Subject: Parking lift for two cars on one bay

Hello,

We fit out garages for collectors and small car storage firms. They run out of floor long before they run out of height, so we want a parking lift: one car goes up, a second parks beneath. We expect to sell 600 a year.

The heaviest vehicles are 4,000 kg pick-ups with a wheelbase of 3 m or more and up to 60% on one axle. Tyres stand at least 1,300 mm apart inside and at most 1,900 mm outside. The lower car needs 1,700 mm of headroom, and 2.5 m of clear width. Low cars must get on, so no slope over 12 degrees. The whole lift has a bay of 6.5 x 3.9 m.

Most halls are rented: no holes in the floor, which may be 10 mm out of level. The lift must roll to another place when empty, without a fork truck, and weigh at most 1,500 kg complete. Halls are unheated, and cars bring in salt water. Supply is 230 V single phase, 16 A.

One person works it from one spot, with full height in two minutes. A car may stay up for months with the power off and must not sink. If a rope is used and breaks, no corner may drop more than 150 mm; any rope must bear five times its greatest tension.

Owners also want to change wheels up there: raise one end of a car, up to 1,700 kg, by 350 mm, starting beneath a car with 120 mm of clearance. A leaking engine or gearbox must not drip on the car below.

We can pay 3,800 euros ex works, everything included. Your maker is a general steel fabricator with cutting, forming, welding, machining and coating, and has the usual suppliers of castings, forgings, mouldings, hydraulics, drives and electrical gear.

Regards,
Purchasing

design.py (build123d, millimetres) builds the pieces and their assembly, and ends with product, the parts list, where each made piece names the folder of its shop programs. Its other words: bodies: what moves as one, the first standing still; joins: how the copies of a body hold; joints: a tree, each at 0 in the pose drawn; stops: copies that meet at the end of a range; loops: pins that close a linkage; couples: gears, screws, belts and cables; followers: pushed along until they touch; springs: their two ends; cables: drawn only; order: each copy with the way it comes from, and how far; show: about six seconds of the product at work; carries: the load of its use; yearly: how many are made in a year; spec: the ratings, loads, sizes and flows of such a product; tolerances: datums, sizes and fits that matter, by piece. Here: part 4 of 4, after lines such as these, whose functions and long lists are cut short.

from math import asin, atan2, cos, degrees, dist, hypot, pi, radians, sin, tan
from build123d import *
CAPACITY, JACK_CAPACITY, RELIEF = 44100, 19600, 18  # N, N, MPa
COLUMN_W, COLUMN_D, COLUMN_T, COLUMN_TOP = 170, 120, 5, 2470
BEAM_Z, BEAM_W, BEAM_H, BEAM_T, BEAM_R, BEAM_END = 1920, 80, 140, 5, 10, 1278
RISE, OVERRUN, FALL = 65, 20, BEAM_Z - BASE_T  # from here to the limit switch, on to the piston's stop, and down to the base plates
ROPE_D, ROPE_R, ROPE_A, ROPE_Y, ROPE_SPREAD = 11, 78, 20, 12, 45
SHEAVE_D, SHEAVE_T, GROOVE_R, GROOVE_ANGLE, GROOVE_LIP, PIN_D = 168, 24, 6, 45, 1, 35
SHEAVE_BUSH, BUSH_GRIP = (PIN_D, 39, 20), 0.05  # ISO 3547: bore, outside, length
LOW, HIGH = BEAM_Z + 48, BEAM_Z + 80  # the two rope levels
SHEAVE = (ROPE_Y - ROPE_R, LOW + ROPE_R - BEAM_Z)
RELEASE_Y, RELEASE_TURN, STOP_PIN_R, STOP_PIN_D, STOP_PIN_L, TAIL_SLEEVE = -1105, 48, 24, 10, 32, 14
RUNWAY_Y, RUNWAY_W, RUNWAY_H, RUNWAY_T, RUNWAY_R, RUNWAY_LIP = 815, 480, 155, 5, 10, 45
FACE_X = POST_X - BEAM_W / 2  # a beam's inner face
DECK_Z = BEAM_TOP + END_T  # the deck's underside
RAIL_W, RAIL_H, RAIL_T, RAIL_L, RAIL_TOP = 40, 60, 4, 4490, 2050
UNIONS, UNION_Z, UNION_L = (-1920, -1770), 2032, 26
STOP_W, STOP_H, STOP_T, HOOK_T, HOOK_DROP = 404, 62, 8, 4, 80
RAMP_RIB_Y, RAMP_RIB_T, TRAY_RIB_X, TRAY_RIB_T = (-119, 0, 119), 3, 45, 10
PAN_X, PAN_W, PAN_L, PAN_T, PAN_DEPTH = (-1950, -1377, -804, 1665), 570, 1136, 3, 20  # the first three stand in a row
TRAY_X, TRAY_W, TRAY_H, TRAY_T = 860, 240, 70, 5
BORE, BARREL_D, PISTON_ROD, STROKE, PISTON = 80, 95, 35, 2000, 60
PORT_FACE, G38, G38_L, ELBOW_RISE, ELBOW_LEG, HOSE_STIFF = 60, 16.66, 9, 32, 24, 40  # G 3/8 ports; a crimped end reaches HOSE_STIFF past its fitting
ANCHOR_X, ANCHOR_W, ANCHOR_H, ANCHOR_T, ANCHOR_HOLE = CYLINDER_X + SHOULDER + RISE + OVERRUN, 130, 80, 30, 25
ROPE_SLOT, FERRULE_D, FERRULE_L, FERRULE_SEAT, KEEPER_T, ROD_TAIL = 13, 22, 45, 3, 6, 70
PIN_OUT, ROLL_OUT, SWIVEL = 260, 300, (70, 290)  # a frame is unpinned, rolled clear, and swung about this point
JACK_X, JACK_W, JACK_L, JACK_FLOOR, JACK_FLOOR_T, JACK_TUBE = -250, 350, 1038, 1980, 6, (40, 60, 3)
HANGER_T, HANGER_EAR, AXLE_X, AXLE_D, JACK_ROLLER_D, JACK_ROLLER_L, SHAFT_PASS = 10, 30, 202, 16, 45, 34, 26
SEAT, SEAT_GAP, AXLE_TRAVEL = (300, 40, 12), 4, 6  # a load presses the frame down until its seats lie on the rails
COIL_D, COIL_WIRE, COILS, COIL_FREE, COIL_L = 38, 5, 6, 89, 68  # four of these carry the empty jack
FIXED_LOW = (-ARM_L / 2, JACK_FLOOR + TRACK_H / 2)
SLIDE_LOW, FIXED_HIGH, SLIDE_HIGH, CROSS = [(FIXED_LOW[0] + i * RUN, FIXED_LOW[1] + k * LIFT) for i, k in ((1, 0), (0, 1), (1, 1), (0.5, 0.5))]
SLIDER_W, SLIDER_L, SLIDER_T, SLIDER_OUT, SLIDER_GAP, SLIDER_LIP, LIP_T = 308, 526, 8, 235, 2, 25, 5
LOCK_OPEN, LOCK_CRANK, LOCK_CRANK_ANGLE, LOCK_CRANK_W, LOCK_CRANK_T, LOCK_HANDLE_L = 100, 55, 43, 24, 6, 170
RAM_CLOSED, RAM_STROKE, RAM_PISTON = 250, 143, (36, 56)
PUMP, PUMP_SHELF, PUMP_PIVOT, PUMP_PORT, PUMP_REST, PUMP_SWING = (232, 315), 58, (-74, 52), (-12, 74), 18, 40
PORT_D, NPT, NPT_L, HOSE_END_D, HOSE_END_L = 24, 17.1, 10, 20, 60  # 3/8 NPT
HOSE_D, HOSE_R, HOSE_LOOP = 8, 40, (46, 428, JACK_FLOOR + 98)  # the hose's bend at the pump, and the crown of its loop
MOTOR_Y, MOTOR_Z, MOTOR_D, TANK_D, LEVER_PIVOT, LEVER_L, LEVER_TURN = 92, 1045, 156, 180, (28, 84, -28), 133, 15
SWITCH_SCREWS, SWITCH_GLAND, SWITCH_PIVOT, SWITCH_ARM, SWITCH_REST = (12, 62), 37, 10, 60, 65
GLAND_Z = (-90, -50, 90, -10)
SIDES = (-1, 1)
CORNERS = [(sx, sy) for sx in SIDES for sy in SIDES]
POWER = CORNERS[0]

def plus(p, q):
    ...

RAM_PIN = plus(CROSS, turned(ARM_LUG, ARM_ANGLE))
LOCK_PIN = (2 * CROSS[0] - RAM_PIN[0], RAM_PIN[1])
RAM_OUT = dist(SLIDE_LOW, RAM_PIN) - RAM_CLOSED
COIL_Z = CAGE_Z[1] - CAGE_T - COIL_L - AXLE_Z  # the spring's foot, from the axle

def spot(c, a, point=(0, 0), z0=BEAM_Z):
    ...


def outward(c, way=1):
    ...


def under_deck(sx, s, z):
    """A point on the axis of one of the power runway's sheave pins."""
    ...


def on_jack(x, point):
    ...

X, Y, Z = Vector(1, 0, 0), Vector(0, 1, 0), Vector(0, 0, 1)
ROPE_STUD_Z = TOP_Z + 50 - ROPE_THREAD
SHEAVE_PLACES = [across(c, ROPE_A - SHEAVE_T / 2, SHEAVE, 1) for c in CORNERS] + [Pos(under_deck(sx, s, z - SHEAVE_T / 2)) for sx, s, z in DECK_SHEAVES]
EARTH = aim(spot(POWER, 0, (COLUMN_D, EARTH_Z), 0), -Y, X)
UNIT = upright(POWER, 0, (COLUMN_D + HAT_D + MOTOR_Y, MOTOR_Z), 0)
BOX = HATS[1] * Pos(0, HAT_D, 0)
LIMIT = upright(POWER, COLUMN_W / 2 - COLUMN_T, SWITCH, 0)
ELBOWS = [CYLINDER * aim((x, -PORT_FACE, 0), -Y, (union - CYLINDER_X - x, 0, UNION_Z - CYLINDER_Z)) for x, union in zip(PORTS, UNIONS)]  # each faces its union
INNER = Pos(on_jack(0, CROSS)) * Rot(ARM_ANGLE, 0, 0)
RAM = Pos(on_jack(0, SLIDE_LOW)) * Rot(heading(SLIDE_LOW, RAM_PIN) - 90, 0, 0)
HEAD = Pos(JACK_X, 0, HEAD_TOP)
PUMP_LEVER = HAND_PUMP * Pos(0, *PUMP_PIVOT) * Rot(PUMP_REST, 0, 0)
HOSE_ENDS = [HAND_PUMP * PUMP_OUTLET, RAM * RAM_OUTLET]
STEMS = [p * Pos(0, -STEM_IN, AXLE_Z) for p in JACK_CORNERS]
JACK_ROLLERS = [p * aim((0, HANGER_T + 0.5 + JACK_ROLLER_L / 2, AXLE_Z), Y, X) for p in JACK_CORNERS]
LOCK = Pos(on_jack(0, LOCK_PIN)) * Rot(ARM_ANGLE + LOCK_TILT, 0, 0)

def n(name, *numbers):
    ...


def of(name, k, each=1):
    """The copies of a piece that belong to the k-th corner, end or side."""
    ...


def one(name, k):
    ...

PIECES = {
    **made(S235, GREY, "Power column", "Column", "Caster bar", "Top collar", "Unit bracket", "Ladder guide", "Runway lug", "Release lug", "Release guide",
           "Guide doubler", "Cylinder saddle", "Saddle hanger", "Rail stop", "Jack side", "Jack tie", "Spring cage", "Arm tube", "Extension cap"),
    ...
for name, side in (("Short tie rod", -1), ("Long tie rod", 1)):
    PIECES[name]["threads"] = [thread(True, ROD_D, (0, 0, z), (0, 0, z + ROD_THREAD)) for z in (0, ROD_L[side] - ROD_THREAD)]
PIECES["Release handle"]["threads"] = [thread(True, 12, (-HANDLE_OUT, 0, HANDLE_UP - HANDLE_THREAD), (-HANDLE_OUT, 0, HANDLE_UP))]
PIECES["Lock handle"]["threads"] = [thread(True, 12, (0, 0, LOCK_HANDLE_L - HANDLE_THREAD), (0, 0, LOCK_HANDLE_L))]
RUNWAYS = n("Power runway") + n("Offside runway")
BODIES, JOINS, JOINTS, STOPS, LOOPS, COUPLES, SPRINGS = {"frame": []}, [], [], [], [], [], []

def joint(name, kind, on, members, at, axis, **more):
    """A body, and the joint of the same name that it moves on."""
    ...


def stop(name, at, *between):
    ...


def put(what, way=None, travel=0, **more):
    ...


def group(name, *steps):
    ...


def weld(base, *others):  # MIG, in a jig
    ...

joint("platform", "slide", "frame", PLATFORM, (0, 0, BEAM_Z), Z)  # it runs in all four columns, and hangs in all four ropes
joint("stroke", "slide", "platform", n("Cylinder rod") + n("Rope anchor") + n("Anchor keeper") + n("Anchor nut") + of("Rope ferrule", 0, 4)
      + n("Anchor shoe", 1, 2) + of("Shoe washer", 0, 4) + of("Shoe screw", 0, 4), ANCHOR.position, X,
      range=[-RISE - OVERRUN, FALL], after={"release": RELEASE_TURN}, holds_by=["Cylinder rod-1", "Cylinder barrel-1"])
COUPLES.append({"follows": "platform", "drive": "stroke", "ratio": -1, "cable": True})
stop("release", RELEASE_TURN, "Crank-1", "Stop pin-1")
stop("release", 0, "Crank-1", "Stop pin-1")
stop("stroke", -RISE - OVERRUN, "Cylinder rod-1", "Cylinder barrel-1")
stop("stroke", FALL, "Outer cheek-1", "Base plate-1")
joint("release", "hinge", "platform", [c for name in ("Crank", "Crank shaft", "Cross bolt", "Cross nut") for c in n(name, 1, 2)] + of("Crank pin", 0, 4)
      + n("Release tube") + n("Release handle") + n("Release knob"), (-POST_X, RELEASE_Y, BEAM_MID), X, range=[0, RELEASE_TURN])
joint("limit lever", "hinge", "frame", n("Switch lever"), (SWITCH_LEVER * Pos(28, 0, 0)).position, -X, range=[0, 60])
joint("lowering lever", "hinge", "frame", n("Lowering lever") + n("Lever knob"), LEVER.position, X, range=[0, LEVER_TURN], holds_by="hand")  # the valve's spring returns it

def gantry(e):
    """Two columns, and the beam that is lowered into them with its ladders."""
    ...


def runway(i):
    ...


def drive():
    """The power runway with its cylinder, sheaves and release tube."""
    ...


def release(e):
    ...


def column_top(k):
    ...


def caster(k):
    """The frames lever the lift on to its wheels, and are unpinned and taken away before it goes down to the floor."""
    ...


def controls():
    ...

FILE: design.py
def sprung_roller(i):
    """Joints and fitting steps of one corner of the jack."""
    stem, side, out = f"roller stem {i + 1}", X * CORNERS[i][0], Y * CORNERS[i][1]
    axle, roller, lining, spring, pin = [one(name, i) for name in ("Jack axle", "Jack roller", "Roller bush", "Roller spring", "Stem pin")]
    inner_clip, outer_clip = of("Axle circlip", i, 2)
    joint(stem, "slide", "jack", [one("Roller stem", i), one("Stem washer", i), pin, axle, inner_clip, outer_clip], STEMS[i].position, Z, range=[0, AXLE_TRAVEL])
    joint(f"jack roller {i + 1}", "hinge", stem, [roller, lining], JACK_ROLLERS[i].position, Y)
    for at in (0, AXLE_TRAVEL):
        stop(stem, at, axle, one("Jack hanger", i % 2))
    JOINS.extend([[lining, roller, "press"], [pin, one("Roller stem", i), "press"]])
    foot = STEMS[i].position + Z * COIL_Z
    SPRINGS.append({"copy": spring, "from": ["jack", list(foot + Z * COIL_L)], "to": [stem, list(foot)]})
    return [put(spring, side, 60), put(one("Stem washer", i), side, 60), put(one("Roller stem", i), Z, 140), put(pin, side, 50), put(axle, out, 100), put(inner_clip, -out, 10),
            group(f"bushed roller {i + 1}", put(roller), put(lining, out, 35)), put(f"@bushed roller {i + 1}", out, 45), put(outer_clip, out, 10)]

def jack():
    """Pinned at the power side, rolling in the tracks at the other."""
    low, high, shafts = of("Jack track", 0, 2), of("Jack track", 1, 2), of("Track shaft", 0, 4) + n("Ram shaft") + n("Cross shaft")
    inner, outer, hangers, clips = of("Jack arm", 0, 2), of("Jack arm", 1, 2), n("Jack hanger", 1, 2), of("Jack circlip", 0, 10) + n("Cross circlip", 1, 2)
    cages, racks, bushes = of("Spring cage", 0, 4), n("Lock stop", 1, 2), of("Arm bush", 0, 4)

    def pinned(*numbers):
        return [c for i in numbers for c in [shafts[i]] + clips[2 * i:2 * i + 2]]

    def pin(i):
        return [put(shafts[i], -X, 300), *[put(clips[2 * i + j], path=[X * s * 8, Z * (-60 if i in (2, 3) else 60)]) for j, s in enumerate(SIDES)]]

    base = (n("Jack floor") + n("Jack side", 1, 2) + hangers + n("Jack seat", 1, 2) + cages + of("Roller spring", 0, 4) + low + n("Jack tie")
            + n("Hand pump") + n("Hose end", 1) + of("Pump screw", 0, 4) + of("Pump nut", 0, 4))
    reach = RAIL_L / 2 - AXLE_X - JACK_ROLLER_D / 2
    joint("jack", "slide", "platform", base + pinned(0) + of("Jack sleeve", 0, 2), (JACK_X, 0, RAIL_TOP), X, range=[-reach - JACK_X, reach - JACK_X], lifts_off=True,
          after=dict.fromkeys(LOOSE, LIFT_OUT))
    stop("jack", -reach - JACK_X, "Jack roller-1", "Rail stop-1")
    stop("jack", reach - JACK_X, "Jack roller-3", "Rail stop-2")
    rollers = [step for i in range(4) for step in sprung_roller(i)]
    # The track rollers turn on their shafts
    joint("inner arms", "hinge", "jack", inner + bushes[:2] + n("Arm web") + racks + pinned(3, 4, 5) + of("Jack sleeve", 1, 2) + of("Track roller", 1, 2), on_jack(0, FIXED_LOW), X)
    joint("outer arms", "hinge", "inner arms", outer + bushes[2:] + n("Arm tube") + n("Lock screw") + pinned(1) + of("Track sleeve", 0, 4) + of("Track roller", 0, 2), on_jack(0, CROSS), X)
    joint("jack head", "hinge", "outer arms", n("Jack head") + high + pinned(2), on_jack(0, FIXED_HIGH), X)
    # The handle is held to lower the jack; let go, the prop falls back into the racks
    joint("jack lock", "hinge", "outer arms", [one(f"Lock {name}", 0) for name in ("hub", "prop", "shaft", "circlip", "lever", "handle", "knob")] + n("Hub pin"),
          on_jack(0, LOCK_PIN), -X, range=[0, LOCK_OPEN], holds_by="hand")
    stop("jack lock", LOCK_OPEN, "Lock lever-1", *n("Lock screw"))
    stop("jack lock", 0, "Lock prop-1", racks[0])
    joint("ram barrel", "hinge", "outer arms", n("Ram barrel") + n("Hose end", 2), on_jack(0, SLIDE_LOW), X)
    # The oil is held by the hand pump's check valve; only going down needs the handle, as the prop ratchets on the way up
    joint("ram", "slide", "ram barrel", n("Ram rod"), on_jack(0, RAM_PIN), RAM.z_axis.direction, range=[-RAM_OUT, RAM_STROKE - RAM_OUT], after={"jack lock": LOCK_OPEN},
          holds_by=["Ram rod-1", "Ram barrel-1"])
    for at in JOINTS[-1]["range"]:
        stop("ram", at, "Ram rod-1", "Ram barrel-1")
    joint("pump lever", "hinge", "jack", n("Pump lever"), PUMP_LEVER.position, -X, range=[0, PUMP_SWING], holds_by="hand")
    stop("pump lever", 0, "Pump lever-1", "Hand pump-1")
    LOOPS.extend([{"between": ["jack", "outer arms"], "type": "slot", "along": [0, 1, 0], "at": list(on_jack(0, SLIDE_LOW)), "axis": [1, 0, 0]},
                  {"between": ["jack head", "inner arms"], "type": "slot", "along": [0, 1, 0], "at": list(on_jack(0, SLIDE_HIGH)), "axis": [1, 0, 0]},
                  {"between": ["ram", "inner arms"], "at": list(on_jack(0, RAM_PIN)), "axis": [1, 0, 0]}])
    weld("Jack floor-1", *n("Jack side", 1, 2), *hangers, *low, "Jack tie-1")
    for i, hanger in enumerate(hangers):
        weld(hanger, *n("Jack side", 1, 2), one("Jack seat", i), *cages[i::2])
    weld("Jack head-1", *high)
    weld("Arm web-1", *inner, *racks)
    weld("Arm tube-1", *outer)
    weld("Lock hub-1", "Lock prop-1")
    weld("Lock lever-1", "Lock shaft-1", "Lock handle-1")
    JOINS.extend([*pair, "press"] for pair in (*zip(bushes, inner + outer), ("Hub pin-1", "Lock hub-1"), ("Hub pin-1", "Lock shaft-1")))
    steps = [
        group("jack base", put("Jack floor-1"), put(low, Z, 20), put("Jack tie-1", Z, 70), put(n("Jack side", 1, 2), Z, 20), put(hangers[0], -Y, 20), put(hangers[1], Y, 20),
              put(n("Jack seat", 1, 2) + cages, Z, 140)), put("@jack base"), *rollers, put("Track roller-1", X, 25), put("Track roller-2", -X, 25),
        group("inner frame", put(inner[0]), put("Arm web-1", X, 20), put(inner[1], X, 20), put(racks, INNER.z_axis.direction, 30)), put("@inner frame", Z, 80),
        put(bushes[0], -X, 20), put(bushes[1], X, 20), put(of("Jack sleeve", 0, 2), Z, 60), *pin(0),
        group("outer frame", put(outer[0]), put("Arm tube-1", -X, 20), put(outer[1], -X, 20)), put("@outer frame", Z, 700),
        put([bushes[2], *n("Lock screw")], X, 20), put(bushes[3], -X, 20), *pin(5),
        put(["Ram barrel-1", "Ram rod-1"], Y + Z * 0.3, 400), *pin(4), put(of("Track sleeve", 0, 2), Z, 60), *pin(1),
        group("lock", put("Lock hub-1"), put("Lock prop-1", -Z, 20)), put("@lock", path=[LOCK.y_axis.direction * 2 + LOCK.z_axis.direction * 12, Z * 400]),
        group("lock crank", put("Lock shaft-1"), put("Lock lever-1", X, 10), put("Lock handle-1", X, 10)), put("@lock crank", X, 200),
        put("Lock circlip-1", -X, 10), put("Hub pin-1", LOCK.z_axis.direction, 45), put("Lock knob-1", X, 25),
        group("head", put("Jack head-1"), put(high, -Z, 20)), group("head with rollers", put("@head"), put("Track roller-3", X, 25), put("Track roller-4", -X, 25)),
        put("@head with rollers", Z, 80), put(of("Track sleeve", 1, 2), -Z, 60), *pin(2), put(of("Jack sleeve", 1, 2), path=[Y * 60, Z * -60]), *pin(3),
        put(["Hand pump-1", "Pump lever-1"], Z, 20), put(of("Pump screw", 0, 4), Z, 30), put(of("Pump nut", 0, 4), -Z, 20),
        *[put(one("Hose end", i), path=[end.z_axis.direction * 25, Z * 100]) for i, end in enumerate(HOSE_ENDS)]]
    for i, s in enumerate(SIDES):
        slider, cap, screw = [one(name, i) for name in ("Jack extension", "Extension cap", "Stop screw")]
        lips, pads = of("Extension lip", i, 2), of("Jack pad", i, 2)
        joint(f"extension {i + 1}", "slide", "jack head", [slider, cap, screw] + lips + pads, HEAD.position, Y * s, range=[0, SLIDER_OUT])
        for at in (0, SLIDER_OUT):
            stop(f"extension {i + 1}", at, screw, "Jack head-1")
        weld(slider, cap, *lips)
        JOINS.extend([pad, slider, "glue"] for pad in pads)
        steps += [group(f"capped extension {i + 1}", put(slider), put(lips, -Z, 20), put(cap, Y * s, 20), put(pads, Z, 20)),
                  put(f"@capped extension {i + 1}", Y * s, SLIDER_L + 10), put(screw, X, 25)]
    return group("sliding jack", *steps)


# The pans and the tray lie on the rails, and are lifted out to roll the jack past them
LOOSE, LIFT_OUT = {**{f"pan {i}": n("Drip pan", i) for i in range(1, len(PAN_X) + 1)}, "tray": n("Jack tray") + n("Tray rib", 1, 2)}, 620
LAPPED = {"pan 2": ["pan 1"], "pan 3": ["pan 1", "pan 2"]}  # these lie under a roof, and come out after the pans before them

def accessories():
    steps = []
    for (name, members), x in zip(LOOSE.items(), (*PAN_X, TRAY_X)):
        order = {"after": dict.fromkeys(LAPPED[name], LIFT_OUT)} if name in LAPPED else {}
        joint(name, "slide", "platform", members, (x, 0, RAIL_TOP), Z, range=[0, LIFT_OUT], loose=True, **order)
    for i in (0, 1):
        ramp, doubler, head, *ribs = whole = [one(name, i) for name in ("Ramp", "Ramp doubler", "Ramp head")] + of("Ramp rib", i, len(RAMP_RIB_Y))
        weld(ramp, doubler, head, *ribs)
        weld(doubler, head, *ribs)
        JOINS.append([one("Wheel stop", i), one("End plate", 2 * i), "rests"])
        joint(f"ramp {i + 1}", "slide", "platform", whole, (FACE_X + BEAM_W, SIDES[i] * RUNWAY_Y, DECK_Z), Z, range=[0, HOOK_DROP + 5], comes_out=True)
        steps += [group(f"ramp weldment {i + 1}", put(ramp), put(doubler, X - Z, 250), put(head, -Z, 170), put(ribs, -Z, 170)), put(f"@ramp weldment {i + 1}", Z, 180)]
    weld("Jack tray-1", *n("Tray rib", 1, 2))
    steps += [group("tray", put("Jack tray-1"), put(n("Tray rib", 1, 2), -Z, 70)), put("@tray", Z, 100)]
    return steps + [put(n("Wheel stop", 1, 2), Z, 90), *[put(n("Drip pan", i), Z, 100) for i in (4, 3, 2, 1)], jack(), put("@sliding jack", Z, 120)]


# Ferrules and studs come swaged on the ropes, which are reeved as the drive runway meets each beam
ORDER = [
    gantry(0), put("@gantry 1"), drive(), put("@drive runway", X, 130), runway(1), put("@runway weldment 2", X, 130), gantry(1), put("@gantry 2", X, 260),
    *[put(of(name, e, 8), X * sx, travel) for e, sx in enumerate(SIDES) for name, travel in (("Runway washer", 10), ("Runway bolt", 120))],
    *[put(of("Runway nut", e, 8)[i::2], path=[X * sx * -25, Z * s * 60]) for e, sx in enumerate(SIDES) for i, s in enumerate(SIDES)],
    *controls(), *[step for k in range(4) for step in column_top(k)], *release(0), *release(1), *accessories(), *[step for k in range(4) for step in caster(k)]]


def cable(d, finish, *through):
    return {"d": d, "finish": finish, "through": [[body, list(point), list(way)] for body, point, way in through]}


def rope(c, s, level):  # from the anchor round the rear sheave on side s, forward for a front corner, through the beam and up
    out, rear = Vector(outward(c)), under_deck(1, s, level)
    path = [("platform", rear - Y * s * ROPE_R, X), ("platform", rear + X * ROPE_R, Y * s)]
    if c[0] < 0:
        front = under_deck(-1, s, LOW if s > 0 else HIGH)
        path += [("platform", rear + Y * s * ROPE_R, -X), ("platform", front + Y * s * ROPE_R, -X), ("platform", front - X * ROPE_R, out)]
    return cable(ROPE_D, "steel", ("stroke", (ANCHOR_X + FERRULE_SEAT - FERRULE_L, -RUNWAY_Y + s * ROPE_SPREAD, level), X), *path,
                 ("platform", spot(c, ROPE_A, plus(SHEAVE, (0, -ROPE_R))), out), ("platform", spot(c, ROPE_A, plus(SHEAVE, (ROPE_R, 0))), Z),
                 ("frame", spot(c, ROPE_A, (ROPE_Y, ROPE_STUD_Z - 80), 0), Z))


def hoses(i):  # pressure to the cylinder's rod end, and its cap end back to the tank
    """DN 6: EN 857 2SC outside the runway, least bend radius 75; inside it SAE 100R17, 210 bar, least bend radius 50, in one bend to the elbow."""
    union, elbow = Vector(UNIONS[i], -RUNWAY_Y - RUNWAY_W / 2, UNION_Z), (ELBOWS[i] * Pos(ELBOW_LEG, 0, ELBOW_RISE)).position
    start, inside, along = (UNIT * Pos(-80, SIDES[i] * 25, -28)).position, union + Y * UNION_L, -ELBOWS[i].x_axis.direction
    bend = inside + Y * HOSE_STIFF
    run = [(inside, Y), (bend, Y), (bend + (along + Y) * (elbow - bend).Y, along), (elbow, along)]
    return [cable(14, "black rubber", ("frame", start, X), ("frame", start + Vector(110 + 20 * i, 170, 0), Y), ("platform", union - Y * 22, Y)),
            cable(13, "black rubber", *[("platform", *p) for p in run])]


def jack_hose():  # its loop lies behind the ram's foot, and rolls toward the hanger as the jack closes; drawn with its crown fixed
    pump, ram = [(end * Pos(0, 0, HOSE_END_L)).position for end in HOSE_ENDS]
    return cable(HOSE_D, "black rubber", ("jack", pump, -X), ("jack", pump + (Y - X) * HOSE_R, Y), ("jack", on_jack(HOSE_LOOP[0], HOSE_LOOP[1:]), -X),
                 ("ram barrel", ram, -HOSE_ENDS[1].z_axis.direction))


GLANDS = [(BOX * Pos(-96, 25, z)).position for z in GLAND_Z]
WALL = spot(POWER, COLUMN_W / 2 + 25, (60, 0), 0)

CABLES = [rope(CORNERS[0], 1, HIGH), rope(CORNERS[1], -1, HIGH), rope(CORNERS[2], -1, LOW), rope(CORNERS[3], 1, LOW), *hoses(0), *hoses(1), jack_hose(),
          # wiring: the motor with its button, the supply with its earth, the frame's own earth, the limit switch
          cable(11, "black rubber", ("frame", GLANDS[0], X), ("frame", (UNIT * Pos(-72, 90, 200)).position, -X)),
          cable(11, "black rubber", ("frame", GLANDS[1], X), ("frame", WALL + Z * 1400, -Z), ("frame", WALL + Z * 18, -Z)),
          cable(4, "green plastic", ("frame", GLANDS[3], X), ("frame", GLANDS[3] + Vector(45, -25, -80), -Z), ("frame", (EARTH * Pos(70, 0, 25)).position, -X), ("frame", (EARTH * Pos(18, 0, 3)).position, -X)),
          cable(7, "black rubber", ("frame", GLANDS[2], X), ("frame", WALL + X * 20 + Z * 1800, Z), ("frame", (LIMIT * Pos(-20, 0, SWITCH_GLAND)).position, -X))]


def every(name, value, count=4):
    return {name.format(k + 1): value for k in range(count)}


def travel(to):
    return {"stroke": -to, **every("sheave {}", degrees(to / ROPE_R), len(SHEAVE_PLACES))}


product = {
    "name": "Four-post vehicle parking lift", "yearly": 600, "pieces": PIECES, "bodies": BODIES, "joins": JOINS, "joints": JOINTS, "stops": STOPS, "loops": LOOPS,
    "couples": COUPLES, "springs": SPRINGS, "cables": CABLES, "order": ORDER,
    "followers": [{"joint": "limit lever", "between": ["Switch lever-1", "Slide block-4"], "toward": -1}],
    "carries": [{"on": RUNWAYS, "newtons": CAPACITY}],  # on four wheels
    "tolerances": {"Sheave": {"features": [{"at": [SHEAVE_BUSH[1] / 2, 0, SHEAVE_T / 2], "size": "H7"}]}},
    "spec": {"size": [5835, 3471, None], "grams": 1200000, "volts": 230, "watts": 2200, "rpm": 2850,
             "work": [{"drive": "stroke", "by": "fluid", "out": "platform", "travel": FALL + RISE, "newtons": CAPACITY, "rated": round(RELIEF * pi / 4 * (BORE ** 2 - PISTON_ROD ** 2))}],
             "loads": [{"on": pad, "newtons": JACK_CAPACITY / 4, "way": [0, 0, -1]} for pad in of("Jack pad", 0, 4)] + [{"joint": "release", "newtons": 150}]},
    "show": [{"move": {**every("caster pin {}", PIN_OUT), "jack lock": LOCK_OPEN}, "seconds": 0.3},
             {"move": every("caster {}.slide", ROLL_OUT), "seconds": 0.3},
             {"move": {**every("caster {}.turn", 90), "ram": -RAM_OUT, "release": RELEASE_TURN, "lowering lever": LEVER_TURN}, "seconds": 0.8},
             {"move": travel(-FALL), "seconds": 1.8}, {"move": {"lowering lever": 0}, "seconds": 0.2}, {"move": travel(RISE), "seconds": 2},
             {"move": {**travel(0), "ram": 0, "pump lever": PUMP_SWING}, "seconds": 0.5}, {"move": {"release": 0, "jack lock": 0, "pump lever": 0}, "seconds": 0.3}],
}
